**Camera crawler for large sewers**

**Who and why**
- Survey contractors and city drainage departments film large sewers from a van. They order the crawler from our catalogue to work with the cable reel and desk they own.

**In the pipe**
- Enter DN500; hold the lens on the pipe's axis from DN600 to DN1200, set from the van, full stroke within 30 s
- See the whole wall, and look back to 120° from straight ahead, at every clock position
- Carry 1.5 kg of extra equipment at the camera
- Travel at 0.25 m/s or more; pull 150 N of cable; turn on the spot on wet concrete
- Pass over debris 60 mm high
- Show the view behind; measure pipe width and defects
- Be found from the street with a 33 kHz locator
- Without power, be pulled home by its cable

**Limits**
- Pass a 600 mm manhole cover and land level in a 1,000 mm chamber
- 40 kg at most, for two people
- IP68, under 5 m of water, in grit and sewage
- Camera removed by hand on site, with all housings still closed

**Must connect to**
- Cable 6.5 mm thick, six cores and screen, with an M30 x 1.5 pull nut
- 110 V DC, 250 W, CAN and video

**Volume and cost**
- 80 a year
- Works cost up to €14,000 with camera, without reel and desk

**Our shop**
- A general engineering firm: sheet metal, welding, printing, machining, wiring and test. Foundries, moulders, gear cutters, platers, heat treaters and board assemblers are within reach.

# The design

**What the pipe asks for**

- Mass: I allow 35 kg, or 36.5 kg (358 N) with the extra equipment.
- Cable: 150 N plus 5 % rolling drag is 168 N, which needs a grip of 0.47.
- Turning on the spot: at a grip of 0.6, scrubbing takes 0.6 x 358 N x 0.19 m = 41 N m. Over a 290 mm track that is 141 N a side, or 18 N m at 130 mm wheel radius. A side's tyres grip only 0.6 x 179 N = 107 N, so they also slip lengthways.
- Lens height: the tyres stand on the curved wall, so the axis lies about 250 mm above their lowest point in DN600 and 580 mm in DN1200.
- A knock on the raised head is limited by tipping over the rear wheels: 343 N x 0.22 m / 0.63 m = 120 N.

**Decisions**

1. **Four pneumatic tyres, steered by skidding.** Tracks would ride on their edges in a round pipe and drag when the crawler is pulled home. Catalogue tyres of 260 x 85 on a 290 track make a section 375 wide and 260 high. Its diagonal is 456, so it enters DN500. The belly is 74 above the floor.

2. **One motor a side, lying lengthwise.** The room between the walls is 98 wide, too short for a 131 mm gear motor set across. Four motors would also double the clutches. Each side's motor drives a main shaft with a bevel pinion at each end, 16:40, so either wheel can take the whole torque.

3. **Two gears.** The motor gives 5 N m at 60 rpm. Direct drive gives 24 rpm and 0.33 m/s, but only 12.5 N m before losses, which won't turn the crawler. A 22:38 pair gives 5 x 38/22 x 2.5 = 21.6 N m, about 20 after losses, but only 0.19 m/s. Neither ratio meets both targets, so both pairs stay in mesh and a dog sleeve locks one. Each fork waits on its own spring until its dogs find their windows. Both springs push back with at most 26 N, against the shift screw's 30 N.

4. **Clutches that open without power.** A 10 N m tooth clutch between motor and gearbox frees the wheels when the supply fails, so the cable doesn't have to turn the geared motors.

5. **A lift that rises almost straight.** A 513 mm arm hinged to the body would pull the head back by 280 mm on its way up, over its own wheels. Here the arm's foot slides on the lid while two 215 mm struts push at the knee. The head pivot stays within about 30 mm fore and aft, and the lens goes from 231 to 632. Two bows beside the arm keep the head level.

6. **The lift is driven at the struts.** Near the folded end the foot moves only 15.5 mm per radian of strut, so a screw there would have to push 29 N m / 0.0155 m = 1.9 kN. A worm on the strut shaft avoids that. Folded is the worst case: 5 kg at the head, rising 464 mm per radian, takes 23 N m. Links and friction bring it to about 29. The motor gives 4.5 N m x 26 x 0.39 = 45 N m. A lead angle of 4.8° should hold the lift without a brake. The stroke of 76° at 3.7°/s takes 21 s.

7. **A camera that rolls without end and swivels.** A wound cable would need unwinding after a few joints, so a six-way slip ring sits in the hollow roll shaft.
   - Roll: 0.15 N m x 50/20 gives about 0.35 N m. Two lip seals are estimated at 0.09 N m at break-out.
   - Swivel: 0.15 N m x 72/24 gives about 0.4 N m. A 0.4 kg barrel 20 mm out of balance needs 0.08; O-ring drag comes on top.
   - The swivel works to 135° each way and stops on a pin at 137°.
   - The 52 mm base plugs into the carrier. A hand screw with a cone point wedges it home. Plug and socket are both sealed.

8. **Gas inside, water outside.** Body, carrier and camera are separate chambers, each filled with nitrogen at 1 bar over. At 5 m of water the inside is still 0.5 bar higher, so a small leak blows outwards and a sensor reports it. Each axle has two 20 x 35 x 7 seals back to back: one holds gas, one keeps water out. The pressure pushes on the lid with 495 x 103 mm x 0.1 MPa = 5.1 kN. So the gas is let out at the screw plug in the nose before the lid, a side cover or an axle cartridge is undone, and by unscrewing their fill valves before the carrier or the camera is opened.

9. **Light, measuring and finding.** Four lamps turn by hand on friction pivots, and two small ones light the floor. Two side rangefinders read the pipe's width and two lasers scale defects. The 33 kHz coil sits under a plastic cap on top of the carrier, because metal would screen it. For the same reason extra equipment stands behind the cap, on four blind M4 threads. A small camera and lamp look behind.

10. **Cable and supply.** The pull nut screws onto a 303 stainless socket held by four M5 screws, so contacts carry no pull. A 300 W converter makes 24 V. The arm cable runs under screwed covers, gripped at both ends of each, with slack at every joint.

**Making, at 80 a year**

- Moulds and casting patterns would be spread over too few crawlers, so the cost aim rules them out.
- Housing, arm, struts, carrier and camera bodies: 6061-T6, milled. The housing opens upwards with 16 mm corner radii, so long cutters reach the floor. Its side walls are 12 thick, for threads and seals.
- Lid, bows, rail strips and lugs: 304 plate, laser-cut.
- Axles: 420 stainless, turned; the seal journal is hardened and ground.
- Gearbox gears: 16MnCr5, hobbed and hardened, with ground bores.
- Rails: 6061, milled and black anodised, with acetal shoes running in them.
- Bought: tyres, motors, clutches, bevel gears, worm wheel, bearings, seals, converter, slip ring, optics and sensors.

**Building and service**

1. Fit converter, fuse, socket, eye, rear camera and rear axle cartridges to the housing.
2. Build motors, clutches, gearboxes and boards as one unit, run it on the bench, and lower it in.
3. Fit front cartridges, side covers, lowering lugs, gear guard and nose.
4. Build the lid with worm drive and struts, plug its leads and close the body.
5. Add carriage, arm, carrier, bows and rails.
6. Plug in the filled camera and fit the wheels.

A wheel comes off with one M6 screw, and a front axle cartridge with four M5. A rear cartridge needs the lid and the front cartridges off and the drive unit moved first, because its crown wheel lies inboard of the bevel pinion.

**Check against the brief**

- DN500: met, 471 diagonal with the folded head.
- Lens on axis, DN600 to DN1200: met, 231 to 632 for 250 to 580.
- Stroke: met, 21 s of 30 at rated speed.
- View: the movement is met, 135° with endless roll. Looking back at every clock position is missed with the lift high: there the crawler itself hides the floor behind the camera. Question to the buyer: will it do to lower the lift for that look?
- 1.5 kg extra: met. The lift carries it, with 29 of 45 N m in the worst pose, and the carrier has four M4 threads for it, 12 x 48 apart. The equipment may be 62 wide and 100 high, and must end behind the locator's cap. Where it reaches back over the arm, it must stay 7 above the carrier's top. The folded height is then 277 + 100 = 377. In DN500 the tyres' lowest points lie at least 165 below the pipe's axis, and the wall over the equipment's edges 248 above it, which leaves 413. In the manhole the diagonal is 532. Seen from the camera, the equipment stands beyond 140° from straight ahead, clear of the look back to 120°.
- Speed: met, 0.33 m/s for 0.25 in high gear. With the full cable, that gear has about 178 N for 168; to be tested.
- Cable pull: low gear gives about 308 N for 168; grip to be tested.
- Turning: 18 of 20 N m in low gear, a thin margin, and 141 N a side is beyond the tyres' 107 N. Whether it turns as they slip has to be worked out and tested; if not, the 380 mm wheelbase must shrink.
- Debris: met between the tyres, 74 for 60. A tyre climbing it is to be tested.
- Rear view: met, camera and lamp fitted. Width and defects: rangefinders for 2 m and lasers 47 apart; accuracy to be tested.
- Locator: 33 kHz coil fitted; depth to be tested, with extra equipment beside the cap too. The cap has no room for the larger coil of a low-frequency sonde.
- Pull home: clutches open; drag to be tested. But the worm keeps a raised lift up, as much as 686 high, which won't pass the manhole. A way to fold it without power isn't in the model yet and must be added.
- Manhole: met, end first. Folded, with lamps level, it is 375 x 285, diagonal 471 for 600.
- Chamber: about 860 long at most and 375 wide, 938 across the corners for 1,000, so it fits. Turning it level there, and landing level from the two lugs, are to be tested: the extra 1.5 kg, with its weight over its threads or up to 40 mm behind them, and so 219 to 259 mm ahead of the lugs' first eyes, moves the balance point forward by up to 1.5 x 259 / 36.5 = 11 mm, and by 9 mm at least. For use with it, each lug has a second eye, 10 mm further forward, and 18 mm higher, so that it doesn't run into the first 14 mm eye.
- Mass: 35 kg estimated; to be weighed.
- IP68 at 5 m, in grit and sewage: to be tested. The lid's front edge has only two M3 screws, 111 apart, beside its seal. How far it lifts at 1 bar has to be worked out first, and screws added if the seal opens.
- Supply: all loads together take 230 W, or 250 W at 92 % converter efficiency. That is the limit itself, so the boards must stop the lift while both drives are at full current; to be tested.
- Pull nut: met, M30 x 1.5. CAN and video: wired; the cable's pin layout and the desk's messages have to be asked of the buyer.
- Camera off by hand: met, one hand screw, plug and socket sealed.
- Cost: not costed; parts and hours have to be added up against €14,000 before release. Tool-free processes, stock gears and tyres, and one motor a side serve it.

Trade-offs I accept: the lowering eye's blind hole leaves about 1 mm of the 20 mm rear wall, to keep the body sealed. The 110 V fuse is under the lid, so it is changed in the workshop.

I won't release the model that follows until the buyer has answered.

design.py (build123d, millimetres) builds the pieces and their assembly, and ends with product, the parts list, where each made piece names the folder of its shop programs. Its other words: bodies: what moves as one, the first standing still; joins: how the copies of a body hold; joints: a tree, each at 0 in the pose drawn; stops: copies that meet at the end of a range; loops: pins that close a linkage; couples: gears, screws, belts and cables; rolls: how it runs on the floor; springs: their two ends; cables: drawn only; order: each copy with the way it comes from, and how far; show: about six seconds of the product at work; along: threaded on before the wire is fixed; yearly: how many are made in a year; spec: the ratings, loads, sizes and flows of such a product; drives: what moves each axis; tools: tool points with their payload. Part 1 of 5:

FILE: design.py
"""Sewer inspection crawler: four driven wheels, half-scissor lift, lamp carrier and pan-and-rotate camera."""
import math

from build123d import *


# ---------------------------------------------------------------- chassis (heights are measured from the axles)
TYRE_D, TYRE_W, BEAD_D, RIM_W, TREAD_PITCHES = 260, 85, 100, 55, 52  # tyre 3.00-4 on a 4 inch rim seat
AXLE_X, AXLE_Z, TRACK = 190, TYRE_D / 2, 290
SIDE_Y, BELLY, DECK, BODY_FRONT = 61, -56, 54, 235
BODY_REAR = -280
PLATE, SHEET = 4.76, 1.52  # stock thicknesses
SILL = DECK - PLATE
ROOM_Y, ROOM_REAR, ROOM_FRONT, ROOM_R, FLOOR, REAR_FLOOR, SHELF = 49, -260, 223, 16, -51, -42, 14
NOSE_TOP, NOSE_LEAN, NOSE_R, NOSE_CHIN = 238, 15, 51, 22
EDGE_BEVEL = 1  # along the sides of the nose and the hood
NOSE_SCREW_Y, NOSE_SCREW_Z, PORT_Y, PORT_Z, TONGUE_SCREW_Z = 40, -19, 42, 40, 27
CHIN_Z = -12
HATCH_L, HATCH_H, HATCH_Z, HATCH_R, HATCH_T = 276, 74, -2, 20, 3.04
HATCH_SCREWS = [*((x, HATCH_Z + z) for x in (-116, -39, 39, 116) for z in (-32.5, 32.5)), *((x, HATCH_Z + z) for x in (-133.5, 133.5) for z in (-15, 0, 15))]
LID_SCREW_Y, RAIL_SCREWS_X, LID_SCREWS_X = 56.5, (-268, -222, -168, -112, -52, 8, 68, 130), (172,)
LID_SCREWS = [*((x, s * LID_SCREW_Y) for x in LID_SCREWS_X for s in (1, -1)), (-272, 20), (-272, -20)]
AXLE_BORE, AXLE_PCD, AXLE_FLANGE, AXLE_NOSE = 64, 76, 8, 47
AXLE_BEARINGS, AXLE_SEALS = (-6, 18), 39.7  # where the bearings begin, and where the two seals meet back to back
AXLE_CONE = 20  # leads the seals' lips onto their journal, and seats the hub
RIM_D, RIM_FACE, RIM_SPLIT, RIM_WEB, RIM_PCD = 115, 31.5, -13, 9, 66
RIM_HUB_R, RIM_DISH_R, RIM_DISH_BEVEL = 20, 45.5, 2.5
HUB_IN, HUB_OUT, HUB_D, HUB_FLOAT = -35.5, -8, 18, 0.06  # the washer is clamped solid on the axle's end
WHEEL_OUT = TRACK / 2 - SIDE_Y
VALVE_ANGLES = {("front", -1): 238, ("rear", -1): 187, ("front", 1): 200, ("rear", 1): 300}
SOCKET_Z, SOCKET_PCD, BACK_CAMERA_Z, BACK_CAMERA_Y, BACK_SCREW_Y, EYE_Z = -25, 40, 14, 12, 29, 38
CONVERTER_X, CONVERTER_HOLES = -240, [(x, y) for x in (-13, 13) for y in (-23.5, 23.5)]  # quarter brick
CONVERTER_H, CONVERTER_PINS = 12.7, {(x, y): d for x in (-7.62, 7.62) for y, d in ((25.4, 1), (-25.4, 1.5))}  # its input is on the left
INPUT_BOARD, INPUT_SPACER, PIN_PLAY = (38, 62), 4, 0.3
INPUT_PLUGS = {"tether": (3, 17), "power": (-3, -15.5), "drive": (8.6, -15.5), "earth": (-14.5, -15.5)}
EARTH_AT, EARTH_SPOT, EARTH_LUG_L, FUSE_AT, FUSE_H = (-240, -38), (8.5, 0.3), 6, (-226, 38), 12
BACK_CAMERA_H, BACK_GLASS_T = 22, 2.5
SLING_AT, SLING_SCREWS, SLING_RISE, SLING_R, SLING_EYE = (32, 42), (-7.5, 7.5), 42, 13, 14  # a lug on each side, over the folded crawler's centre of mass
SLING_SECOND = (18, 10)  # up and ahead from the first eye to the one for use with extra equipment

# ---------------------------------------------------------------- wheel drive, one each side
BEVEL_M, PINION_Z, CROWN_Z, BEVEL_FACE, PINION_BACK, CROWN_WEB, CROWN_BACK = 1.5, 16, 40, 8, 34, 10, 21
PINION_HEX, CROWN_HEX = 10, 15  # across flats; at 23 N m on one wheel their flats carry 48 and 56 MPa
PINION_PLAY, CROWN_PLAY = 0.03, 0.1  # off the shafts' flats
BOX_M, LOW_Z, HIGH_Z, GEAR_W = 1, (22, 38), (30, 30), 10
BOX_CENTRES = BOX_M * sum(LOW_Z) / 2
MAIN_Y, LAY_Y = 28, 22
LAY_Z = -math.sqrt(BOX_CENTRES**2 - (MAIN_Y - LAY_Y) ** 2)
WALL_T, END_WALL_X, MID_WALL_X, MOTOR_X, MOTOR_PLATE_T = 10, AXLE_X - PINION_BACK, -96, -48, 8
WALL_SCREW_X, WALL_SCREWS_Z = END_WALL_X - WALL_T / 2, (40, -45)
DOG_REAR, DOG_FRONT, DOG_W, DOG_GAP = -135, -111, 14, 0.1
DOG_PCD, DOG_D, DOG_L, DOG_WINDOW = 19.4, 3.5, 4, 20  # a window is so many degrees longer than a hole
KEYED_BORE, FREE_BORE, SLEEVE_BORE = 10.02, 12.05, 15.02  # ground after hardening
SLEEVE_KEY, SLEEVE_KEY_PLAY = 5, 0.1  # a sleeve slides along its key
SHIFT_X = DOG_REAR + DOG_GAP + DOG_W / 2
SHIFT_TRAVEL = DOG_FRONT - DOG_REAR - DOG_W - 2 * DOG_GAP
TIES_Z, SHIFT_Z = (-2, -45), 20
SPACER_D, SPIGOT_D, SPIGOT_L, PILOT_PLAY = 11, 8, 4, 0.015  # the spacers' ends are the dowels between the plates
MOTOR_PILOT, PLATE_GAP = 25, 0.5  # the plates between the end bulkheads stay clear of the housing's walls
WAVE_WASHER, SHIM_T = (21.6, 17.8, 0.3, 1.2), 0.5  # outside, inside, sheet, working height: 30 N on a layshaft's floating bearing
GUARD_Z, GUARD_Y, GUARD_REAR, GUARD_LOW, GUARD_BEND, REAR_NOTCH_Y = 32, 48, -224, -20, 2, 30
CLIP_T, CLIP_W, CLIP_END, CLIP_SCREW_Y, CLIPS = 1.2, 10, 5, 5.5, {8: (-1, 12), 5: (1, 10.5)}  # P-clips by their bore: the side, and from the screw to the leads
ROD_AT, ROD_D, ROD_L, ROD_BORE = (14, 23), 5, 60, 5.03
SHIFT_BAR_Y, SHIFT_BAR_Z, SHIFT_FORK_L, SHIFT_GIVE = 6.5, (15.5, 27.5), 20, 4.2  # a fork gives way on its spring by more than a dog's length
SHIFT_SPRING_AT, SHIFT_SPRING_D, SHIFT_SPRING_WIRE, SHIFT_SPRING_L, SHIFT_SPRING_FREE, SHIFT_SPRING_COILS = (6.6, 21.5), 6, 0.6, 16, 24, 8  # 8 to 13 N
MOTOR_PCD, CLUTCH_L, CLUTCH_EAR, CLUTCH_EAR_ANGLE = 35, 29, 24, 35
TRAY_Z, TRAY_T, TRAY_BOSS, BOARD_T, STANDOFF = 11, 4, 3, 1.6, 12
BOARD_L, BOARD_W, BOARD_HOLES = 88, 84, [(x, y) for x in (-39, 39) for y in (-37, 37)]
DRIVE_BOARD_Z = TRAY_Z + TRAY_T + TRAY_BOSS
DRIVE_PLUGS = {"supply": (-43, -24), "right clutch": (-43, -12), "shift": (-43, 0), "left clutch": (-43, 12), "link": (-43, 25), "right motor": (43, -23), "left motor": (43, 23)}
POWER_PLUGS = {"supply": (-43, -24), "tether": (-43, -10), "rear view": (-43, 4), "link": (-43, 25), "low limit": (10, -41), "high limit": (10, 41), "lift": (43, -23), "arm": (43, 20)}
TRAY_SCREWS = [(MOTOR_X - MOTOR_PLATE_T / 2, 12), (MOTOR_X - MOTOR_PLATE_T / 2, -12), (WALL_SCREW_X, 8), (WALL_SCREW_X, -8)]
TRAY_Y, TRAY_SLOT = 44, (104, 17.5)  # the tray roofs the main shafts; the motors' leads come up through its slots

# ---------------------------------------------------------------- lift
SHAFT_X, SHAFT_Z, FOOT_Z = 208, 70, 84.5
ARM_L, KNEE, STRUT_L, BOW_OFFSET, BOW_RISE, BOW_CREST = 513, (234, -26), 215, (27, -22.5), 41, 280
STRUT_ANGLE, STRUT_LOW, STRUT_HIGH = 29, 4, 80
ARM_Y, LUG_Y, CARRIER_Y, LINK_T, BUSH_FLANGE = 28, 18, 31, 9, 1
ARM_END_R, STRUT_R, STRUT_END_R, BOW_R = 10, 15.5, 8, 7.5
ARM_CABLE_Y, ARM_COVER, ARM_COVER_SCREWS = -4, (280, 414), [(u, 4) for u in (286, 344, 402)]
CHANNEL_R, CHANNEL_H, GRIP_L, GRIP_H = 3.3, 5.9, 10, 6.6  # the arm cable's channels, and the grips that each cover squeezes at its two ends
WRAP_HUB_D = 21  # the left strut's hub, round which the arm cable is led
STRUT_COVER, STRUT_COVER_SCREWS = (-178, -52), [(u, s * v) for u, v in ((-127, 7), (-61, 9)) for s in (1, -1)]
HOOD_Y, HOOD_REAR, HOOD_FRONT, HOOD_TOP, HOOD_TONGUE = 20.5, -35, 37, 32, (34.3, -49.5)
HOOD_SCREWS, KNOB_X = [(x, y) for x in (-21, 16) for y in (-14, 14)], -18
EAR_Y, EAR_SCREWS, EAR_BOLT = (39.2, 60), [(-16, 44), (9, 44)], (21, 55.5)
WORM_M, WORM_D, WORM_WHEEL_Z, WORM_WHEEL_W, WORM_WHEEL_R, WORM_BACKLASH = 2, 24, 26, 16, 28.6, 0.15
WORM_GAP_R = 21  # a gap of the wheel bends on this radius, as the rolling hob leaves it
WHEEL_ROOM_Y, LID_SLOT = 9, ((21.8, 0), (23.2, 1.4), (24.8, 3.1))  # half length and floor of each step round the wheel; the one that goes through stays inside the lid's seal
WHEEL_HEX, STRUT_HEX, STRUT_HEEL = 19, 13, (-42, -32)  # across flats; the heel that rests on the lid
HEEL_MAGNET = 6, 3  # in the right strut's heel
WORM_ANGLE = math.degrees(math.asin(WORM_M / WORM_D))
WORM_LEAD = math.pi * WORM_M / math.cos(math.radians(WORM_ANGLE))
WORM_Z = SHAFT_Z - (WORM_D + WORM_LEAD * WORM_WHEEL_Z / math.pi) / 2
WORM_BLOCK, WORM_BLOCK_SCREWS = (162, 227), [(x, y) for x in (179, 221) for y in (-25.2, 25.2)]
WORM_HALF, WORM_BORE, WORM_BUSH_L, THRUST_T, WHEEL_SLOT = 9, 29, 28, 4, (SHAFT_X - 22, 11)
LIFT_PLATE_T, LIFT_MOTOR_PCD, LIFT_PLATE_SCREWS = 5, 26, [(y, z) for y in (-21, 21) for z in (-9, 9)]
ELBOW_AT, ELBOW_H, ELBOW_L = (136, 21), 9, 26
ELBOW_THREAD, ELBOW_FLAT, ELBOW_NUT = 12, 4.6, (15, 2.8)  # M12 x 1.5 with a flat, in a D-hole
SHOES_X, SHOE_L, SHOE_Y, SHOE_SCREWS_X, MAGNET_AT = (-19, 71), 26, (45, 52.3), (-5, 5), (-8, 24)
CARRIAGE_X = SHOES_X[0] - SHOE_L / 2, SHOES_X[1] + SHOE_L / 2
RAIL_Y, RAIL_H, RAIL_END = (45.5, 52.5, 60.5), 12, 140


def lift_pose(strut):
    """The arm's angle and the place of its foot, for an angle of the struts."""
    knee_x, knee_z = SHAFT_X - STRUT_L * math.cos(math.radians(strut)), SHAFT_Z + STRUT_L * math.sin(math.radians(strut))
    rise = math.asin((knee_z - FOOT_Z) / math.hypot(*KNEE))
    return math.degrees(rise - math.atan2(KNEE[1], KNEE[0])), knee_x - math.hypot(*KNEE) * math.cos(rise)


ARM_ANGLE, FOOT_X = lift_pose(STRUT_ANGLE)
(ARM_LOW, FOOT_LOW), (ARM_HIGH, FOOT_HIGH) = lift_pose(STRUT_LOW), lift_pose(STRUT_HIGH)

# ---------------------------------------------------------------- head carrier (measured from its pin on the arm)
CARRIER_X, CARRIER_TOP, CARRIER_FLOOR, CARRIER_NOSE_Y, CARRIER_LID_T = (11, 125), 5, -70, 28.5, 3
CAMERA_Z, CAMERA_X, BASE_D, SONDE_X = -41, 217, 52, 55
CARRIER_SCREWS = [(x, y) for x in (17, 70, 120) for y in (-25, 25)]
LOCK_AT, HEAD_BOARD_X, HEAD_BOARD_HOLES = (116, CAMERA_Z + 17), 51, [(-25, 0), (25, 0)]
CARRIER_ROOM, CARRIER_SHELF, CARRIER_ROOF, CARRIER_VALVE_Z = (20, 86, 16.5), -37, -9, -58
SONDE_D, SONDE_L, SONDE_SCREWS, SONDE_SEAL, SONDE_CAP_T = 6.3, 28, [(0, -12), (0, 12)], 36.5, 8
MOUNT_SCREWS, MOUNT_DEPTH = [(x, y) for x in (17, 29) for y in (-24, 24)], 9  # for extra equipment, behind the sonde's cap
PLUG_KEY_X, PLUG_KEY_D, PLUG_KEY_OUT = -97, 3, 2  # the pin that keys the camera's plug
LOCK_TIP, LOCK_SEAT, LOCK_DRAW = 15.5, 17.5, 0.5  # the thumb screw's cone ends in a seat that lies so far ahead of it
SOCKET_L, SOCKET_FLANGE, CONTACT_L, CONTACT_FLAT = 10, (14, 2), 4, 3.2  # the camera's connector
HEAD_PLUGS = {"arm": (-17, 0), "camera": (18, 0), "sonde": (1, 12.6),
              **{f"{hand} {name}": (x, y) for hand, y in (("right", -12.6), ("left", 12.6)) for name, x in (("upper lamp", -17), ("rangefinder", -8), ("lower lamp", 9), ("floor lamp", 17))}}
HEAD_PLUG_PITCH = 1.25  # Molex PicoBlade
LAMPS = {"upper": (44, -27, CARRIER_Y, 10, (-8, 92)), "lower": (90, -54, CARRIER_NOSE_Y, -22, (-84, 43))}  # x, z, seat, tilt, range
LAMP_TOE, LAMP_L, LAMP_D, LAMP_BALL, LAMP_FLAT, LAMP_OUT = 25, 52, 44, 9.5, 6.5, 14
LAMP_SPIGOT, LAMP_DIMPLE, LAMP_WINDOW = 20, 17.5, {"upper": 45, "lower": -45}  # the wires' window in a pivot faces a way within its lamp's range
LAMP_WASHER_T, DISC_SPRING, DISC_SQUEEZE = 1.21, (12.5, 6.2, 0.5, 0.85), 0.21  # DIN 2093 B 12.5 at 250 N, which holds a lamp with 0.5 N m
RANGE_AT, RANGE_TILT, RANGE_SIZE, RANGE_T = (53, 38.5, -55.5), 16, (53, 29), 2.5
RANGE_SCREWS, RANGE_EYES = [(x, y) for x in (-23, 23) for y in (-11, 11)], [(-10, 3.5), (10, 3.5)]
RANGE_WAY = RANGE_AT[0], RANGE_AT[2] + 5.8
FLOOD_AT, FLOOD_TILT, FLOOD_RAMP, FLOOD_Y, FLOOD_T = (111, -86), 15, 32, 24, 3
FLOOD_EYES, FLOOD_SCREWS = [(-11, 0), (11, 0)], [(0, 8.5), (0, -8.5), (-20.5, 6.5), (20.5, 6.5)]
FLOOD_WAY_X = 83.5

# ---------------------------------------------------------------- camera (measured from its swivel axis)
ROLL, SWIVEL = 22, -30
SWIVEL_STOP, STOP_PIN_AT, STOP_PIN_D, STOP_PIN_OUT, STOP_SLOT = 137, 13, 2.5, 2, 3.1  # the swivel works to 135 each way, and finds its zero on these stops
INDEX_AT = (0, 19)  # a magnet in the base and a Hall switch on the camera board give the rotation its zero
FORK_R, CHEEK_R, CHEEK_IN, CHEEK_OUT, FORK_REAR, FORK_BACK_T, COVER_T = 36, 27, 23, 31, -73, 6, 6
FORK_FRONT, FORK_THROAT = -43, -50.5
FORK_SCREWS, COVER_SCREWS = [(y, z) for y in (-28, 28) for z in (-14, 14)], [(-57, -21), (-57, 21)]
COVER_NOSE_SCREW, COVER_NOSE_SEAT = [(24.7, 0)], 1.5  # keeps the cover down on its seal
FORK_ROOM, CAMERA_BOARD_HOLES = (19, 25, -53), [(-14, 0), (14, 0)]
CAMERA_PLUGS = {"slip ring": (-13, 11.5), "motor": (13, -11), "barrel": (0, -19)}
BASE_X, BASE_CHAMBER, BASE_BEARINGS = (-123, -80), -112, (-112, -92.5)
ROLL_SEAL, ROLL_BORE = (15, 21, 3), 9  # two lip seals back to back; the gas passes through the shaft beside the slip ring
SLIP_RING_D, SLIP_RING_L, SLIP_FLANGE, SLIP_PEG, ROTOR_D, ROTOR_L = 7.9, 17, (13, 1.6), (7, 2, 1.5), 5, 6
LEAD_ANGLE, LEAD_R, LEAD_CORE, LEAD_W = -50, 18.5, 0.9, 6.6  # the way of the rotation motor's six cores
LEAD_GUARD_R, LEAD_GUARD_T, LEAD_GUARD_BOSS, LEAD_GUARD_SCREWS = 13.8, 2.6, 3.6, [(0, -17.5), (0, 17.5)]
BASE_CAP_SCREWS, ROLL_PLATE_SCREWS, BASE_VALVE_AT = [(-17.5, 6), (17.5, 6)], [(-17, -9), (17, -9)], (0, 17)
FINE_M, ROLL_Z, SWIVEL_Z, FINE_W = 0.5, (20, 50), (24, 72, 72), 3
FINE_PLAY = 0.04  # the swivel's pinion slips onto its motor's shaft, whose flat drives it, and cheek and cover keep it there
ROLL_CENTRES = FINE_M * sum(ROLL_Z) / 2
IDLER_X = -FINE_M * sum(SWIVEL_Z[1:]) / 2
SWIVEL_MOTOR_X = IDLER_X - FINE_M * sum(SWIVEL_Z[:2]) / 2
BARREL_R, BARREL_FLAT, BARREL_X, BEZEL_R, BEZEL_FRONT = 25.5, 22.5, (-30, 28), 30.5, 39
GASKET_T, GASKET_GAP = 0.5, 0.42  # free and squeezed
BARREL_ROOM, PILOT_D, PILOT_L, PILOT_SCREW_Z = (15.5, 15), 8, 7, 17.9
TRUNNION_D, TRUNNION_CONE, TRUNNION_CONE_L = 10, 20, 1  # the cone leads the fork's O-ring onto the journal
LASER_Y, BEZEL_SCREWS, LED_FLOOR = 23.5, [(y, z) for y in (-27.5, 27.5) for z in (-4.4, 4.4)], 34.5
LED_WINDOW_T, LED_LEDGE, LED_BOND = 1.5, 0.5, 0.2  # a window lies on a ledge, in a joint of elastic adhesive
FEED_D, FEED_FLANGE, LASER_WAY = 2.2, (3.2, 1.5), (1.6, 2.5)  # sealed feed-throughs keep the gas out of the LEDs' pockets; the channel for the lasers' leads
LENS_THREAD, LENS_RING_T, LENS_GLASS_T, LENS_OPENING, LENS_SEAL = (32, 0.5), 3, 1.5, 25, 28  # the ring clamps the glass on an O-ring

# ---------------------------------------------------------------- standard sizes
PITCH = {1.6: 0.35, 2: 0.4, 2.5: 0.45, 3: 0.5, 4: 0.7, 5: 0.8, 6: 1, 8: 1.25}
CLEAR = {1.6: 1.8, 2: 2.4, 2.5: 2.9, 3: 3.4, 4: 4.5, 5: 5.5, 6: 6.6, 8: 9}
CAP_HEAD = {1.6: (3, 1.5), 2: (3.8, 1.5), 2.5: (4.5, 2), 3: (5.5, 2.5), 4: (7, 3), 5: (8.5, 4)}  # ISO 4762: head, key
SUNK_KEY = {1.6: 0.9, 2: 1.3, 2.5: 1.5, 3: 2, 4: 2.5, 5: 3, 6: 4}  # ISO 10642
SEAT_GRIP = 0.01  # M7 bores for the bearings' outer rings
BEARINGS = {"6004": (20, 42, 12), "6901": (12, 24, 6), "6900": (10, 22, 6), "6801": (12, 21, 5), "6800": (10, 19, 5)}
CIRCLIPS = {10: (9.6, 1), 15: (14.3, 1)}  # DIN 471: groove, thickness
KEYWAYS = {3: (1.8, 1.4), 5: (3, 2.3), 6: (3.5, 2.8)}  # DIN 6885: depth in the shaft, in the hub
GROOVES = {2: (2.7, 1.55), 1.5: (2, 1.15), 1: (1.4, 0.75)}  # O-ring cord: groove width, depth
DIMPLE_D, CONE_IN = 1.8, 0.6  # the cone point of an M3 set screw goes so far into its dimple

X, Y, Z = Vector(1, 0, 0), Vector(0, 1, 0), Vector(0, 0, 1)
TOP, SIDE, END = Plane.XY, Plane.XZ, Plane.YZ  # sketches in (x, y), (x, z) and (y, z); SIDE looks along -y
ADD, CUT, KEEP = Mode.ADD, Mode.SUBTRACT, Mode.INTERSECT


# ================================================================ sketches and features
def polar(r, angle):
    return r * math.cos(math.radians(angle)), r * math.sin(math.radians(angle))


def circle_of(pcd, count=4, start=45):
    return [polar(pcd / 2, start + k * 360 / count) for k in range(count)]


def plane(origin, z, x=None):
    """A work plane that looks along z; its x is the product's x, or its y if it looks along x."""
    z = Vector(z).normalized()
    x = Vector(x) if x is not None else Y if abs(z.X) > 0.8 else X
    return Plane(origin, (x - z * x.dot(z)).normalized(), z)


def sketch(*points):
    """A closed outline. (x, y) is a corner, (x, y, r) a rounded one, and (x, y, "arc") a point that an arc passes through."""
    path = []
    for k, p in enumerate(points):
        here = Vector(*p[:2])
        if len(p) == 2 or p[2] == "arc":
            path.append((here, len(p) == 3))
            continue
        a, b = ((Vector(*points[(k + way) % len(points)][:2]) - here).normalized() for way in (-1, 1))
        half = math.acos(a.dot(b)) / 2
        reach = p[2] / math.tan(half)
        path += [(here + a * reach, False), (here + (a + b).normalized() * p[2] * (1 / math.sin(half) - 1), True), (here + b * reach, False)]
    edges = []
    for k, (p, on_arc) in enumerate(path):
        before, (after, arc_next) = path[k - 1][0], path[(k + 1) % len(path)]
        if on_arc:
            edges.append(Edge.make_three_point_arc(before, p, after))
        elif not arc_next and (after - p).length > 1e-6:
            edges.append(Edge.make_line(p, after))
    face = Face(Wire(edges))
    return face if face.normal_at().Z > 0 else -face


def box(x0, x1, y0, y1, r=0):
    return sketch(*((x, y, r) if r else (x, y) for x, y in ((x0, y0), (x1, y0), (x1, y1), (x0, y1))))


def disc(d, x=0, y=0):
    return Face(Wire.make_circle(d / 2, Plane((x, y, 0))))


def flatted(d, flat):
    """A circle with a flat, that far from its centre toward +x."""
    return disc(d) - box(flat, d, -d, d)


def both_sides(*half):
    """An outline from its half above the x axis."""
    return sketch(*half, *((p[0], -p[1], *p[2:]) for p in reversed(half) if p[1]))


def link(x0, r0, x1, r1):
    """Two round ends on the x axis (x0 < x1), joined by their tangents."""
    lean = math.degrees(math.acos((r0 - r1) / (x1 - x0)))
    c, s = polar(1, lean)
    return both_sides((x0 - r0, 0, "arc"), (x0 + r0 * c, r0 * s), (x1 + r1 * c, r1 * s), (x1 + r1, 0, "arc"))


def hexagon(across):
    return sketch(*circle_of(across / math.cos(math.pi / 6), 6, 0))


def arc_slot(r, width, middle, half):
    """A slot with round ends along a circle; the ends' centres lie half to each side of the middle angle."""
    rim = lambda s: polar(r + s * width / 2, middle + s * half)
    tip = lambda s: [a + b for a, b in zip(polar(r, middle + s * half), polar(width / 2, middle + s * (half + 90)))]
    side = lambda s: [polar(r + s * width / 2, middle - s * half), (*polar(r + s * width / 2, middle), "arc"), rim(s), (*tip(s), "arc")]
    return sketch(*side(1), *side(-1))


def grown(face, by):
    return Face(face.outer_wire().offset_2d(by))


def slab(on, face, start, end, mode=ADD):
    """Extrudes a sketch between two distances from its plane."""
    extrude(on.offset(start) * face, end - start, on.z_dir, mode=mode)


def spun(*profile):
    return Solid.revolve(SIDE * sketch(*profile), 360, Axis.Z)


def turn(on, *profile, mode=ADD):
    """Revolves a profile of (radius, height) about the plane's normal."""
    add(on * spun(*profile), mode=mode)


def stepped(*steps, lead=0.4):
    """A shaft's outline from (diameter, from, to) of its steps, with a lead-in chamfer at each end."""
    points = [p for d, a, b in steps for p in ((d / 2, a), (d / 2, b))]
    (r0, z0), (r1, z1) = points[0], points[-1]
    return [(r0 - lead, z0), (r0, z0 + abs(lead)), *points[1:-1], (r1, z1 - abs(lead)), (r1 - lead, z1)] if lead else points


def shaft(on, *steps, lead=0.4, bore=0, mode=ADD):
    points = stepped(*steps, lead=lead)
    inside = stepped((bore, points[0][1], points[-1][1]), lead=-min(lead, 0.3))[::-1] if bore else [(0, points[-1][1]), (0, points[0][1])]
    turn(on, *points, *inside, mode=mode)


def holes(on, spots, *steps, lead=0, clear=0):
    """Holes into the plane: (diameter, depth) of each step; lead chamfers the mouth, and clear opens it that far above the plane."""
    points, depth = [(0, clear), (steps[0][0] / 2 + lead, clear), *([(steps[0][0] / 2 + lead, 0)] if lead and clear else [])], lead
    for k, (d, to) in enumerate(steps):
        points += [(d / 2, -depth)] * bool(k or lead) + [(d / 2, -to)]
        depth = to
    tool = spun(*points, (0, -depth))
    add([on.location * Pos(*p) * tool for p in spots], mode=CUT)


def tapped(on, spots, m, depth, through=False, deeper=2.5):
    """Threads at their major diameter; the core hole of a blind one goes so many pitches deeper."""
    holes(on, spots, (m, depth), *([] if through else [(round((m - PITCH[m]) * 20) / 20, depth + deeper * PITCH[m])]))


def sunk(on, spots, m, depth, clear=0):
    """Clearance holes with the countersink of ISO 10642."""
    holes(on, spots, (CLEAR[m], depth), lead=(2.24 * m - CLEAR[m]) / 2, clear=clear)


def seal_groove(on, path, cord):
    width, depth = GROOVES[cord]
    slab(on, grown(path, width / 2) - grown(path, -width / 2), -depth, 0, CUT)


def hexagon_seat(on, across, play, start, end):
    """Six flats on a shaft, for a hub with a hexagon bore of that size."""
    slab(on, disc(2 * across) - hexagon(across - play), start, end, CUT)


def key_seat(d, key, length, z):
    """DIN 6885 seat in a shaft along z, facing +x."""
    slab(plane((d / 2, 0, z), X, Z), link((key - length) / 2, key / 2, (length - key) / 2, key / 2), -KEYWAYS[key][0], 1, CUT)


def keyway(on, d, key, start, end, play=0):
    """DIN 6885 keyway in a hub, toward the plane's x."""
    slab(on, box(0, d / 2 + KEYWAYS[key][1], -(key + play) / 2, (key + play) / 2), start, end, CUT)


def flank(m, teeth, backlash, count=5):
    """(radius, half angle) of an involute tooth from root to tip."""
    pitch = m * teeth / 2
    base, root, tip = pitch * math.cos(math.radians(20)), pitch - 1.25 * m, pitch + m
    involute = lambda r: math.tan(a := math.acos(min(base / r, 1))) - a
    low = max(base, root)
    radii = [root] * (root < base - 0.05 * m) + [low + (tip - low) * k / (count - 1) for k in range(count)]
    return [(r, math.degrees((math.pi * m / 2 - backlash) / (2 * pitch) + involute(pitch) - involute(r))) for r in radii]


def gear(m, teeth, backlash):
    """A spur gear's outline, with a tooth on +x."""
    *root, low, middle, tip = flank(m, teeth, backlash, 3)
    points = []
    for k in range(teeth):
        side = lambda s: [(*polar(p[0], k * 360 / teeth + s * p[1]), *["arc"] * (p is middle)) for p in (*root, low, middle, tip)]
        points += side(-1) + side(1)[::-1]
    return sketch(*points)


def bevel_teeth(teeth, mate):
    """Straight bevel teeth about z with their apex at the origin, and the heel and toe points of the root cone."""
    cone = math.atan2(teeth, mate)
    length = BEVEL_M * math.hypot(teeth, mate) / 2
    back, toe = length * math.tan(cone), 1 - BEVEL_FACE / length
    side = flank(BEVEL_M, teeth / math.cos(cone), 0.1, 4)
    side = [polar(r, a) for r, a in [(side[0][0] - 0.5, side[0][1]), *side]]
    on_back = lambda u, v=0: Vector(u * math.cos(cone), v, -length / math.cos(cone) + u * math.sin(cone))
    heel = [on_back(u, -v) for u, v in side] + [on_back(u, v) for u, v in side[::-1]]
    tooth = Solid.make_loft([Wire.make_polygon([p * f for p in heel]) for f in (0.995, toe)], True)
    root = on_back(back - 1.25 * BEVEL_M)
    return [Rot(0, 0, k * 360 / teeth) * tooth for k in range(teeth)], (root.X, root.Z), (root.X * toe * 0.99, root.Z * toe * 0.99)


# ================================================================ chassis
CHIN = plane((BODY_FRONT + (NOSE_SCREW_Z - CHIN_Z) * math.tan(math.radians(NOSE_CHIN)), 0, NOSE_SCREW_Z), (math.cos(math.radians(NOSE_CHIN)), 0, -math.sin(math.radians(NOSE_CHIN))))
JAW = [(BODY_FRONT, CHIN_Z, 10), (BODY_FRONT - 26 * math.tan(math.radians(NOSE_CHIN)), CHIN_Z - 26, 10), (204, BELLY + 4)]  # the seat of the nose
FRONT, BACK = END.offset(BODY_FRONT), plane((BODY_REAR, 0, 0), -X)
NOSE_SCREWS = [(-NOSE_SCREW_Y, 0), (NOSE_SCREW_Y, 0)]


def flank_of(side, y=SIDE_Y):
    """The plane of a side face, looking outward; its y points up on the right side and down on the left."""
    return plane((0, side * y, 0), side * Y)


def on_flank(side, spots):
    return [(x, -side * z) for x, z in spots]


def lid_seal_path():
    return box(ROOM_REAR - 2.5, BODY_FRONT - 2.8, -ROOM_Y - 2.5, ROOM_Y + 2.5, ROOM_R + 2.5)


def hatch_outline(inset=0):
    return box(inset - HATCH_L / 2, HATCH_L / 2 - inset, inset - HATCH_H / 2, HATCH_H / 2 - inset, HATCH_R - inset)


def hood_seal_path():
    return box(SHAFT_X - 31.8, SHAFT_X + 31.8, 2.5 - HOOD_Y, HOOD_Y - 2.5, 6)


def make_housing():
    with BuildPart() as housing:
        slab(SIDE, sketch((BODY_REAR, SILL), (BODY_REAR, BELLY, 6), (JAW[-1][0] - 4, BELLY), *JAW[::-1], (BODY_FRONT, SILL)), -SIDE_Y, SIDE_Y)
        # Room for the drives and boards
        slab(TOP, box(ROOM_REAR, ROOM_FRONT, -ROOM_Y, ROOM_Y, ROOM_R), SHELF, SILL, CUT)
        slab(TOP, box(ROOM_REAR, AXLE_X - 4, -ROOM_Y, ROOM_Y, ROOM_R), REAR_FLOOR, SILL, CUT)
        slab(TOP, box(-END_WALL_X - ROOM_R - 2, AXLE_X - 4, -ROOM_Y, ROOM_Y, ROOM_R), FLOOR, SILL, CUT)
        slab(TOP, box(SHAFT_X, WORM_BLOCK[1] + 2, -32, 32, 5), SHELF, SILL, CUT)
        seal_groove(TOP.offset(SILL), lid_seal_path(), 2)
        tapped(TOP.offset(SILL), [*LID_SCREWS, *((x, s * LID_SCREW_Y) for x in RAIL_SCREWS_X for s in (1, -1))], 4, 10)
        tapped(TOP.offset(SILL), [(SHAFT_X + EAR_BOLT[0], s * EAR_BOLT[1]) for s in (1, -1)], 3, 9)
        tapped(TOP.offset(REAR_FLOOR), [*((CONVERTER_X + x, y) for x, y in CONVERTER_HOLES), EARTH_AT, FUSE_AT], 3, 8)
        # The earth's spot face and all threads are masked in anodising: the lug lies on bare metal, and the screws bond lid, socket and eye
        holes(TOP.offset(REAR_FLOOR), [EARTH_AT], EARTH_SPOT)
        for side in (1, -1):
            face, seat = flank_of(side), plane((0, side * (SIDE_Y - HATCH_T), HATCH_Z), side * Y)
            slab(seat, hatch_outline(-0.3), 0, HATCH_T, CUT)
            slab(seat, hatch_outline(13), ROOM_Y - SIDE_Y, 0, CUT)
            seal_groove(seat, hatch_outline(10), 2)
            tapped(flank_of(side, SIDE_Y - HATCH_T), on_flank(side, HATCH_SCREWS), 3, 5.8)
            holes(face, [(AXLE_X, 0)], (AXLE_BORE, SIDE_Y - MAIN_Y - 4), lead=1)
            holes(face, [(-AXLE_X, 0)], (AXLE_BORE, SIDE_Y - ROOM_Y + 1), lead=1)
            tapped(face, [(a * AXLE_X + x, z) for a in (1, -1) for x, z in circle_of(AXLE_PCD)], 5, 8.2)
            sunk(face, on_flank(side, [(a * WALL_SCREW_X, z) for a in (1, -1) for z in WALL_SCREWS_Z]), 4, SIDE_Y - ROOM_Y + 0.1)
            tapped(face, on_flank(side, [(SLING_AT[0] + x, SLING_AT[1]) for x in SLING_SCREWS]), 5, 8.5)
        tapped(CHIN, NOSE_SCREWS, 5, 8.3)
        holes(FRONT, [(s * PORT_Y, PORT_Z) for s in (1, -1)], (10, 24))  # M10 x 1 pressure ports
        # Tether socket, rear camera and lowering eye
        holes(BACK, [(0, -SOCKET_Z)], (24, 21), lead=0.8)
        tapped(BACK, [(y, z - SOCKET_Z) for y, z in circle_of(SOCKET_PCD)], 5, 13.5)
        holes(BACK, [(0, -BACK_CAMERA_Z)], (8.5, 21))
        tapped(BACK, [(s * BACK_SCREW_Y, -BACK_CAMERA_Z) for s in (1, -1)], 4, 11)
        tapped(BACK, [(0, -EYE_Z)], 8, 14.9, deeper=1.6)  # a short core hole: the drill's point stays inside the sealed wall
    return housing.part


def lid_outline():
    return both_sides((BODY_REAR, SIDE_Y), (BODY_FRONT, SIDE_Y), (BODY_FRONT, HOOD_Y), (SHAFT_X + HOOD_TONGUE[0] - 0.3, HOOD_Y))


def make_lid():
    with BuildPart() as lid:
        slab(TOP, lid_outline(), 0, PLATE)
        top, under = TOP.offset(PLATE), plane((0, 0, 0), -Z)
        for half, floor in LID_SLOT:
            slab(TOP, box(SHAFT_X - half, SHAFT_X + half, -WHEEL_ROOM_Y, WHEEL_ROOM_Y, 3.3), floor, PLATE, CUT)
        seal_groove(top, hood_seal_path(), 1.5)
        sunk(top, LID_SCREWS + WORM_BLOCK_SCREWS, 4, PLATE)
        holes(top, [(x, s * LID_SCREW_Y) for x in RAIL_SCREWS_X for s in (1, -1)], (CLEAR[4], PLATE))
        holes(top, [(SHAFT_X + EAR_BOLT[0], s * EAR_BOLT[1]) for s in (1, -1)], (CLEAR[3], PLATE))
        slab(TOP, Pos(*ELBOW_AT) * flatted(ELBOW_THREAD + 0.2, ELBOW_FLAT + 0.1), 0, PLATE, CUT)  # clocks the arm connector
        sunk(under, [(SHAFT_X + x, y) for x, y in HOOD_SCREWS] + [(SHAFT_X + x, s * y) for x, y in EAR_SCREWS for s in (1, -1)], 4, PLATE)
    return lid.part


def nose_outline():
    face = lambda z: NOSE_TOP + (DECK - z) * math.tan(math.radians(NOSE_LEAN))
    return sketch((BODY_FRONT - 40, DECK + 5), (BODY_FRONT - 40, BELLY), (face(BELLY), BELLY, NOSE_R), (face(DECK + 5), DECK + 5))


def make_nose():
    with BuildPart() as nose:
        slab(SIDE, nose_outline(), -SIDE_Y, SIDE_Y)
        chamfer(nose.edges().filter_by(Plane.XZ), EDGE_BEVEL)
        slab(TOP, box(0, 300, -SIDE_Y, SIDE_Y), DECK, DECK + 5, CUT)
        slab(SIDE, sketch((0, DECK), (BODY_FRONT, DECK), *JAW, (JAW[-1][0], BELLY - 1), (0, BELLY - 1)), -SIDE_Y, SIDE_Y, CUT)
        notch = HOOD_Y + 0.3
        slab(END, box(-notch, notch, SHAFT_Z + HOOD_TONGUE[1] - 0.3, DECK + 9, 3.5), SHAFT_X + HOOD_TONGUE[0], 260, CUT)
        slab(END, box(-notch, notch, SILL - 4, DECK + 9, 3.5), BODY_FRONT, 260, CUT)
        slab(END, box(-EAR_Y[0], EAR_Y[0], DECK - 3, DECK + 9, 2.5), BODY_FRONT, 260, CUT)
        tapped(FRONT.offset(20), [(0, TONGUE_SCREW_Z)], 3, 20, True)
        holes(FRONT.offset(20), [(PORT_Y, PORT_Z)], (17, 20))
        holes(FRONT.offset(20), [(-PORT_Y, PORT_Z)], (14, 20))
        for y, _ in NOSE_SCREWS:
            slab(CHIN, Pos(y, 0) * Rot(0, 0, 90) * link(-16, 7, 16, 7), 9, 20, CUT)
        sunk(CHIN.offset(9), NOSE_SCREWS, 5, 9)
    return nose.part


def make_side_cover():
    with BuildPart() as cover:
        slab(TOP, hatch_outline(), 0, HATCH_T)
        sunk(TOP.offset(HATCH_T), [(x, z - HATCH_Z) for x, z in HATCH_SCREWS], 3, HATCH_T)
    return cover.part


def make_valve_cap():
    with BuildPart() as cap:
        shaft(TOP, (10, -7, -2), (8.4, -2, 0), (13.4, 0, 6), lead=0.6)  # M10 x 1
        slab(TOP, box(-8, 8, -0.8, 0.8), 4.2, 6, CUT)
    return cap.part


def make_tether_socket():
    with BuildPart() as socket:
        width, depth = GROOVES[2]
        shaft(TOP, (23.96, -10, -6), (24 - 2 * depth, -6, width - 6), (23.96, width - 6, 0), (50, 0, 7), (27.5, 7, 13), (30, 13, 28), lead=0.9, bore=14)  # M30 x 1.5 for the tether's pull nut
        holes(TOP.offset(28), [(0, 0)], (20, 24), lead=0.5)
        holes(TOP.offset(7), circle_of(SOCKET_PCD), (CLEAR[5], 7))
    return socket.part


def back_seal_path():
    return box(-24, 24, -10.2, 10.2, 9)


def back_outline():
    return box(-35, 35, -12.5, 12.5, 8)


BACK_EYES, BACK_SCREWS = ([(-y, 0), (y, 0)] for y in (BACK_CAMERA_Y, BACK_SCREW_Y))


def make_rear_camera_housing():
    with BuildPart() as housing:
        top = TOP.offset(BACK_CAMERA_H)
        slab(TOP, back_outline(), 0, BACK_CAMERA_H)
        slab(TOP, link(-BACK_CAMERA_Y, 8, BACK_CAMERA_Y, 8), 0, 6, CUT)
        holes(top, BACK_EYES, (19, BACK_GLASS_T + GROOVES[1.5][1]), (15, 15), (9, 17), lead=0.4)
        seal_groove(plane((0, 0, 0), -Z), back_seal_path(), 1.5)
        holes(top, BACK_SCREWS, (CLEAR[4], BACK_CAMERA_H))
    return housing.part


def make_rear_bezel():
    """Clamps the two glasses on their O-rings."""
    with BuildPart() as bezel:
        slab(TOP, back_outline(), 0, PLATE)
        holes(TOP.offset(PLATE), BACK_EYES, (16, PLATE), lead=2)
        holes(TOP.offset(PLATE), BACK_SCREWS, (CLEAR[4], PLATE))
    return bezel.part


def make_lowering_lug():
    """Points along x from its screws, with y ahead; turned over, it is the right one. A bridle on the two lugs holds the crawler level, so that it lands on its tyres."""
    with BuildPart() as lug:
        second = SLING_RISE + SLING_SECOND[0]
        top = second + SLING_R
        slab(TOP, sketch((-6, SLING_R, 3), (top, 2 * SLING_R, SLING_R), (top, -SLING_R, SLING_R), (-6, -SLING_R, 3)), 0, PLATE)
        holes(TOP.offset(PLATE), [(SLING_RISE, 0), (second, SLING_SECOND[1])], (SLING_EYE, PLATE))
        holes(TOP.offset(PLATE), [(0, y) for y in SLING_SCREWS], (CLEAR[5], PLATE))
    return lug.part


def make_input_board():
    """Sits on the converter's pins, and carries its surge clamp, filter, capacitors and plugs."""
    with BuildPart() as board:
        length, width = INPUT_BOARD
        add(circuit_board(box(-length / 2, length / 2, -width / 2, width / 2, 2), CONVERTER_HOLES))
        for pin, d in CONVERTER_PINS.items():
            holes(TOP.offset(BOARD_T), [pin], (d + PIN_PLAY, BOARD_T))
    return board.part


# ================================================================ wheels and axles
def make_outer_rim():
    with BuildPart() as rim:
        bead, flange = BEAD_D / 2, RIM_W / 2
        turn(TOP, (22.5, RIM_SPLIT), (bead - 0.8, RIM_SPLIT), (bead, RIM_SPLIT + 0.8), (bead, flange, 1), (RIM_D / 2, flange, 1), (RIM_D / 2, RIM_FACE, 1),
             (RIM_DISH_R + RIM_DISH_BEVEL, RIM_FACE), (RIM_DISH_R, RIM_FACE - RIM_DISH_BEVEL), (44, 1, 2), (24, 1), (22, -1), (22, RIM_SPLIT + 0.5))
        slab(TOP, link(30.5, 6, bead + 2, 6), RIM_SPLIT, 4, CUT)
        tapped(plane((0, 0, RIM_SPLIT), -Z), circle_of(RIM_PCD), 5, 8.5)
    return rim.part


def on_axle_cone(d):
    """Where the axle's cone has that diameter, from the side face of the housing."""
    return AXLE_NOSE + (BEARINGS["6004"][0] - d) / 2 / math.tan(math.radians(AXLE_CONE))


def inner_rim_blank():
    bead, flange, bore = BEAD_D / 2, -RIM_W / 2, HUB_D / 2
    cone_end = on_axle_cone(HUB_D) - WHEEL_OUT
    mouth = bore + (cone_end - HUB_IN) * math.tan(math.radians(AXLE_CONE))
    turn(TOP, (mouth, HUB_IN), (RIM_HUB_R - 1, HUB_IN), (RIM_HUB_R, HUB_IN + 1), (RIM_HUB_R, -RIM_FACE), (RIM_D / 2, -RIM_FACE, 1), (RIM_D / 2, flange, 1), (bead, flange, 1),
         (bead, RIM_SPLIT - 0.8), (bead - 0.8, RIM_SPLIT), (21.98, RIM_SPLIT), (21.98, HUB_OUT - 0.5), (21.48, HUB_OUT), (bore + 0.4, HUB_OUT), (bore, HUB_OUT - 0.4), (bore, cone_end))


def make_inner_rim():
    with BuildPart() as rim:
        web = RIM_SPLIT - RIM_WEB
        inner_rim_blank()
        turn(TOP, (RIM_HUB_R, -RIM_FACE), (RIM_HUB_R, web), (RIM_DISH_R, web), (RIM_DISH_R, RIM_DISH_BEVEL - RIM_FACE), (RIM_DISH_R + RIM_DISH_BEVEL, -RIM_FACE), mode=CUT)
        keyway(TOP, HUB_D, 6, HUB_IN, HUB_OUT)
        holes(TOP.offset(RIM_SPLIT), circle_of(RIM_PCD), (CLEAR[5], RIM_WEB))
    return rim.part


def make_wheel_washer():
    with BuildPart() as washer:
        shaft(TOP, (28, 0, 5.5), lead=0.8)
        sunk(TOP.offset(5.5), [(0, 0)], 6, 5.5)
    return washer.part


def make_axle_housing():
    with BuildPart() as housing:
        width, depth = GROOVES[2]
        shaft(TOP, (AXLE_BORE - 0.04, -11, -4.5), (AXLE_BORE - 2 * depth, -4.5, width - 4.5), (AXLE_BORE - 0.04, width - 4.5, 0), (88, 0, AXLE_FLANGE), (58, AXLE_FLANGE, AXLE_NOSE), lead=0.8)
        holes(plane((0, 0, -11), -Z), [(0, 0)], (42 - SEAT_GRIP, 3.15), (44.5, 5), (42 - SEAT_GRIP, AXLE_BEARINGS[1] + BEARINGS["6004"][2] + 11), (32, 58), lead=0.5)  # 6004 bearings, DIN 472 groove
        holes(TOP.offset(AXLE_NOSE), [(0, 0)], (35, AXLE_NOSE - AXLE_SEALS + 7), lead=0.6)  # two shaft seals 20 x 35 x 7
        holes(TOP.offset(AXLE_FLANGE), circle_of(AXLE_PCD), (9.5, 3), (CLEAR[5], AXLE_FLANGE))
    return housing.part


HUB_SEAT = WHEEL_OUT + HUB_IN, WHEEL_OUT + HUB_OUT + HUB_FLOAT
AXLE_COLLAR = AXLE_BEARINGS[0] + BEARINGS["6004"][2], AXLE_BEARINGS[1]


def axle_blank(gear_from, gear_to, grind=0):
    """grind: the stock on the outer journal, which is hardened under the seals and then ground."""
    journal, seat = 20 + 2 * grind, HUB_D - 0.03
    shaft(TOP, (CROWN_HEX - CROWN_PLAY - 0.02, gear_from - 3, gear_from - 1.1), (CIRCLIPS[15][0], gear_from - 1.1, gear_from), (17.4, gear_from, gear_to), (20, gear_to, AXLE_COLLAR[0]), (25, *AXLE_COLLAR),
          (journal, AXLE_COLLAR[1], on_axle_cone(journal)), (seat, on_axle_cone(seat), HUB_SEAT[1]), lead=0.6)
    tapped(TOP.offset(HUB_SEAT[1]), [(0, 0)], 6, 13)


def axle(gear_from, gear_to):
    """A stub axle along z, from the side face of the housing; the crown wheel sits between the two heights."""
    with BuildPart() as part:
        axle_blank(gear_from, gear_to)
        hexagon_seat(TOP, CROWN_HEX, CROWN_PLAY, gear_from, gear_to)
        key_seat(HUB_D, 6, 20, sum(HUB_SEAT) / 2)
    return part.part


APEX = MAIN_Y - SIDE_Y
CROWN_SEAT = {"front": (APEX + CROWN_WEB, APEX + CROWN_BACK), "rear": (APEX - CROWN_BACK, APEX - CROWN_WEB)}


def make_front_axle():
    return axle(*CROWN_SEAT["front"])


def make_rear_axle():
    return axle(*CROWN_SEAT["rear"])


# ================================================================ gearboxes
MAINS, LAYS, TIES = [(-MAIN_Y, 0), (MAIN_Y, 0)], [(-LAY_Y, LAY_Z), (LAY_Y, LAY_Z)], [(0, z) for z in TIES_Z]
WALL_Y, PLATE_Y = ROOM_Y - 0.03, ROOM_Y - PLATE_GAP

CLIP_SCREWS, FLOAT_DEPTH = [(-CLIP_SCREW_Y, 0), (CLIP_SCREW_Y, 0)], BEARINGS["6900"][2] + WAVE_WASHER[3] + SHIM_T
RODS, ROD_HOLE = [(-ROD_AT[0], ROD_AT[1]), ROD_AT], (ROD_BORE, 5.7)
FORK_LEAN = math.degrees(math.atan2(ROD_AT[1], ROD_AT[0] - MAIN_Y))  # from a sleeve to its fork's rod
CLUTCH_SCREWS = [(s * (LAY_Y + polar(CLUTCH_EAR, CLUTCH_EAR_ANGLE)[0]), LAY_Z + polar(CLUTCH_EAR, CLUTCH_EAR_ANGLE)[1]) for s in (-1, 1)]


def behind(z=0):
    """The underside of a plate, with the same x and a mirrored y."""
    return plane((0, 0, z), -Z)


def flipped(spots):
    return [(x, -y) for x, y in spots]


def end_wall(notch_y, notch_z):
    """A bulkhead with the main shafts' bearings in its top face, a notch, and the threads for the screws through the housing."""
    top = SILL - 4
    slab(TOP, sketch((-WALL_Y, FLOOR, 2), (WALL_Y, FLOOR, 2), (WALL_Y, top, 2), (notch_y, top, 2), (notch_y, notch_z, 6), (-notch_y, notch_z, 6), (-notch_y, top, 2), (-WALL_Y, top, 2)), 0, WALL_T)
    holes(TOP.offset(WALL_T), MAINS, (24 - SEAT_GRIP, 6), (20, WALL_T), lead=0.4)
    for s in (1, -1):
        tapped(plane((s * WALL_Y, 0, WALL_T / 2), s * X), [(z, 0) for z in WALL_SCREWS_Z], 4, 9.5)


def make_front_bulkhead():
    with BuildPart() as wall:
        end_wall(25, TRAY_Z + 5)
        slab(TOP, box(-17, 17, TRAY_Z, TRAY_Z + 20, 3.5), 0, WALL_T, CUT)
        tapped(plane((0, TRAY_Z, WALL_T / 2), Y), [(y, 0) for x, y in TRAY_SCREWS if x > 0], 4, 9.5)
        holes(TOP.offset(WALL_T), [(0, -28)], (26, WALL_T))
    return wall.part


def make_rear_bulkhead():
    with BuildPart() as wall:
        end_wall(REAR_NOTCH_Y, GUARD_Z)
        holes(behind(), flipped(LAYS), (22 + SEAT_GRIP, FLOAT_DEPTH), (16, WALL_T), lead=0.4)  # H7: the layshafts' rear bearings slide
        holes(behind(), flipped(RODS), ROD_HOLE, lead=0.3)
        holes(behind(), flipped(TIES), (SPIGOT_D, SPIGOT_L + 0.5), (CLEAR[5], WALL_T), lead=0.3)
        tapped(plane((0, GUARD_Z, WALL_T / 2), Y), CLIP_SCREWS, 4, 7.2)
    return wall.part


def make_middle_bulkhead():
    with BuildPart() as wall:
        top = TOP.offset(WALL_T)
        slab(TOP, sketch((-PLATE_Y, FLOOR, 2), (PLATE_Y, FLOOR, 2), (PLATE_Y, 16, 6), (26, GUARD_Z, 6), (-26, GUARD_Z, 6), (-PLATE_Y, 16, 6)), 0, WALL_T)
        holes(top, MAINS, (24 - SEAT_GRIP, 6), (20, WALL_T), lead=0.4)
        holes(top, LAYS, (22 - SEAT_GRIP, 6), (18, WALL_T), lead=0.4)
        holes(top, TIES, (SPIGOT_D, WALL_T), lead=0.3)
        holes(top, RODS, ROD_HOLE, lead=0.3)
        holes(top, [(0, SHIFT_Z)], (4.4, WALL_T))
        holes(top, [(-4.5, SHIFT_Z), (4.5, SHIFT_Z)], (3.4, WALL_T - 2.5), (CLEAR[1.6], WALL_T))
        tapped(plane((0, GUARD_Z, WALL_T / 2), Y), CLIP_SCREWS, 4, 7.2)
    return wall.part


def make_motor_plate():
    with BuildPart() as plate:
        top = TOP.offset(MOTOR_PLATE_T)
        slab(TOP, box(-PLATE_Y, PLATE_Y, FLOOR, TRAY_Z, 2), 0, MOTOR_PLATE_T)
        holes(top, LAYS, (MOTOR_PILOT + PILOT_PLAY, MOTOR_PLATE_T), lead=0.4)
        holes(top, MAINS, (14, MOTOR_PLATE_T))
        sunk(top, [(y + a, z + b) for y, z in LAYS for a, b in circle_of(MOTOR_PCD)], 4, MOTOR_PLATE_T)
        holes(top, TIES, (SPIGOT_D, SPIGOT_L + 0.5), (CLEAR[5], MOTOR_PLATE_T), lead=0.3)
        tapped(top, CLUTCH_SCREWS, 3, MOTOR_PLATE_T, True)
        tapped(plane((0, TRAY_Z, MOTOR_PLATE_T / 2), Y), [(y, 0) for x, y in TRAY_SCREWS if x < 0], 4, 9.5)
    return plate.part


def spacer(length, bore=0):
    spigot = SPIGOT_D - PILOT_PLAY
    shaft(TOP, (spigot, -SPIGOT_L, 0), (SPACER_D, 0, length), (spigot, length, length + SPIGOT_L), bore=bore)


def make_gearbox_spacer():
    with BuildPart() as part:
        spacer(MID_WALL_X + END_WALL_X - WALL_T, 5.3)
    return part.part


def make_clutch_spacer():
    """Its length sets the clutch's gap. The gearbox's tie screws into one end, and the motor plate is screwed to the other."""
    with BuildPart() as part:
        length = MOTOR_X - MOTOR_PLATE_T - MID_WALL_X - WALL_T
        spacer(length)
        tapped(behind(-SPIGOT_L), [(0, 0)], 5, 15.5)
        tapped(TOP.offset(length + SPIGOT_L), [(0, 0)], 5, 9.5)
    return part.part


PINION_SEAT = END_WALL_X + 11.5


def main_shaft_blank():
    a, b, groove, tip, seat = END_WALL_X, PINION_SEAT, CIRCLIPS[10][0], PINION_HEX - PINION_PLAY - 0.02, 11.6
    shaft(TOP, (tip, -b - 2.5, -b - 1.1), (groove, -b - 1.1, -b), (seat, -b, -a), (12, -a, DOG_REAR), (14.97, DOG_REAR, DOG_FRONT), (12, DOG_FRONT, MID_WALL_X + 7), (11.7, MID_WALL_X + 8, a - 8), (12, a - 7, a),
          (seat, a, b), (groove, b, b + 1.1), (tip, b + 1.1, b + 2.5))


def make_main_shaft():
    with BuildPart() as part:
        main_shaft_blank()
        key_seat(15, SLEEVE_KEY, 20, (DOG_REAR + DOG_FRONT) / 2)
        for end in (TOP, behind()):
            hexagon_seat(end, PINION_HEX, PINION_PLAY, END_WALL_X, PINION_SEAT)
    return part.part


LAY_REAR, CLUTCH_X = WALL_T - END_WALL_X, MOTOR_X - MOTOR_PLATE_T
LAY_KEYS = (DOG_REAR - GEAR_W / 2 - 0.5, DOG_FRONT + GEAR_W / 2 + 1, CLUTCH_X - CLUTCH_L + 6)


def make_layshaft():
    with BuildPart() as part:
        shaft(TOP, (10, LAY_REAR - 6, DOG_REAR), (13, DOG_REAR, DOG_FRONT), (10, DOG_FRONT, CLUTCH_X - CLUTCH_L + 12.5))
        for z in LAY_KEYS:
            key_seat(10, 3, 10, z)
    return part.part


COLLAR_X, ARMATURE_X = MID_WALL_X + BEARINGS["6900"][2], CLUTCH_X - CLUTCH_L + 0.5


def make_clutch_collar():
    """Stands between the layshaft's fixed bearing and the clutch's armature."""
    with BuildPart() as collar:
        shaft(TOP, (13.5, COLLAR_X, ARMATURE_X), lead=0.2, bore=10.05)
    return collar.part


def box_gear(teeth, hub_d, hub_l, bore):
    """Teeth from z = 0 up, and the hub above them."""
    slab(TOP, gear(BOX_M, teeth, 0.05), 0, GEAR_W)
    turn(TOP, (0, GEAR_W - 1), (hub_d / 2 + 1, GEAR_W - 1), (hub_d / 2 + 1, GEAR_W), (hub_d / 2, GEAR_W, 0.8), (hub_d / 2, GEAR_W + hub_l), (0, GEAR_W + hub_l))
    holes(behind(), [(0, 0)], (bore, GEAR_W + hub_l), lead=0.4)


def lay_gear(teeth, hub_l):
    with BuildPart() as part:
        box_gear(teeth, 15.5, hub_l, KEYED_BORE)
        keyway(TOP, 10, 3, 0, GEAR_W + hub_l)
    return part.part


def free_gear(teeth):
    with BuildPart() as part:
        box_gear(teeth, 15, 4.9, FREE_BORE)
        for k in range(4):
            slab(TOP, arc_slot(DOG_PCD / 2, DOG_D + 0.5, 45 + 180 / teeth + 90 * k, DOG_WINDOW / 2), 0, DOG_L + 0.5, CUT)
    return part.part


def make_low_pinion():
    return lay_gear(LOW_Z[0], DOG_REAR - GEAR_W - LAY_REAR)


def make_high_pinion():
    return lay_gear(HIGH_Z[0], MID_WALL_X - DOG_FRONT - GEAR_W)


def make_low_gear():
    return free_gear(LOW_Z[1])


def make_high_gear():
    return free_gear(HIGH_Z[1])


def dog_sleeve_blank():
    shaft(TOP, (31, -DOG_W / 2, -2.2), (26, -2.2, 2.2), (31, 2.2, DOG_W / 2), bore=SLEEVE_BORE)


def make_dog_sleeve():
    with BuildPart() as sleeve:
        dog_sleeve_blank()
        keyway(TOP, 15, SLEEVE_KEY, -DOG_W / 2, DOG_W / 2, SLEEVE_KEY_PLAY)
        for dog in circle_of(DOG_PCD):
            slab(TOP, disc(DOG_D, *dog), -DOG_W / 2 - DOG_L, DOG_W / 2 + DOG_L)
    return sleeve.part


def rod_boss():
    """The outline round a fork's rod, which clears the low gear."""
    low, high = SHIFT_BAR_Z
    return [(ROD_AT[0] - 1, low), (ROD_AT[0] + 5, low + 4), (ROD_AT[0] + 5, high)]


def spring_window(on):
    """Half of a shift spring's window, in a face along z; its corners are relieved, so that the spring seats on flat ends."""
    end, r = SHIFT_SPRING_L / 2, SHIFT_SPRING_D / 2 + 0.2
    slab(on, box(-end, end, -r, r) + [box(x, x + 2.8, -r - 1.4, r + 1.4, 1.3) for x in (-end, end - 2.8)], -r, 0, CUT)


def make_shift_fork():
    """The left one; turned end for end, it is the right one."""
    with BuildPart() as fork:
        (low, high), inner = SHIFT_BAR_Z, SHIFT_BAR_Y + 0.2
        rim = lambda angle: (MAIN_Y + polar(17.5, angle)[0], polar(17.5, angle)[1])
        prong = sketch((inner, high), (inner, low), rim(180), (*rim(195), "arc"), rim(FORK_LEAN + 90), rim(FORK_LEAN - 90), (*rim(45), "arc"), rim(60), rod_boss()[-1])
        slab(TOP, prong - disc(26.6, MAIN_Y), -2, 2)
        slab(TOP, sketch((inner, high), (inner, low), *rod_boss()), -SHIFT_FORK_L / 2, SHIFT_FORK_L / 2)
        holes(TOP.offset(SHIFT_FORK_L / 2), [ROD_AT], (ROD_BORE, SHIFT_FORK_L), lead=0.3)
        spring_window(plane((inner, SHIFT_SPRING_AT[1], 0), -X, Z))
    return fork.part
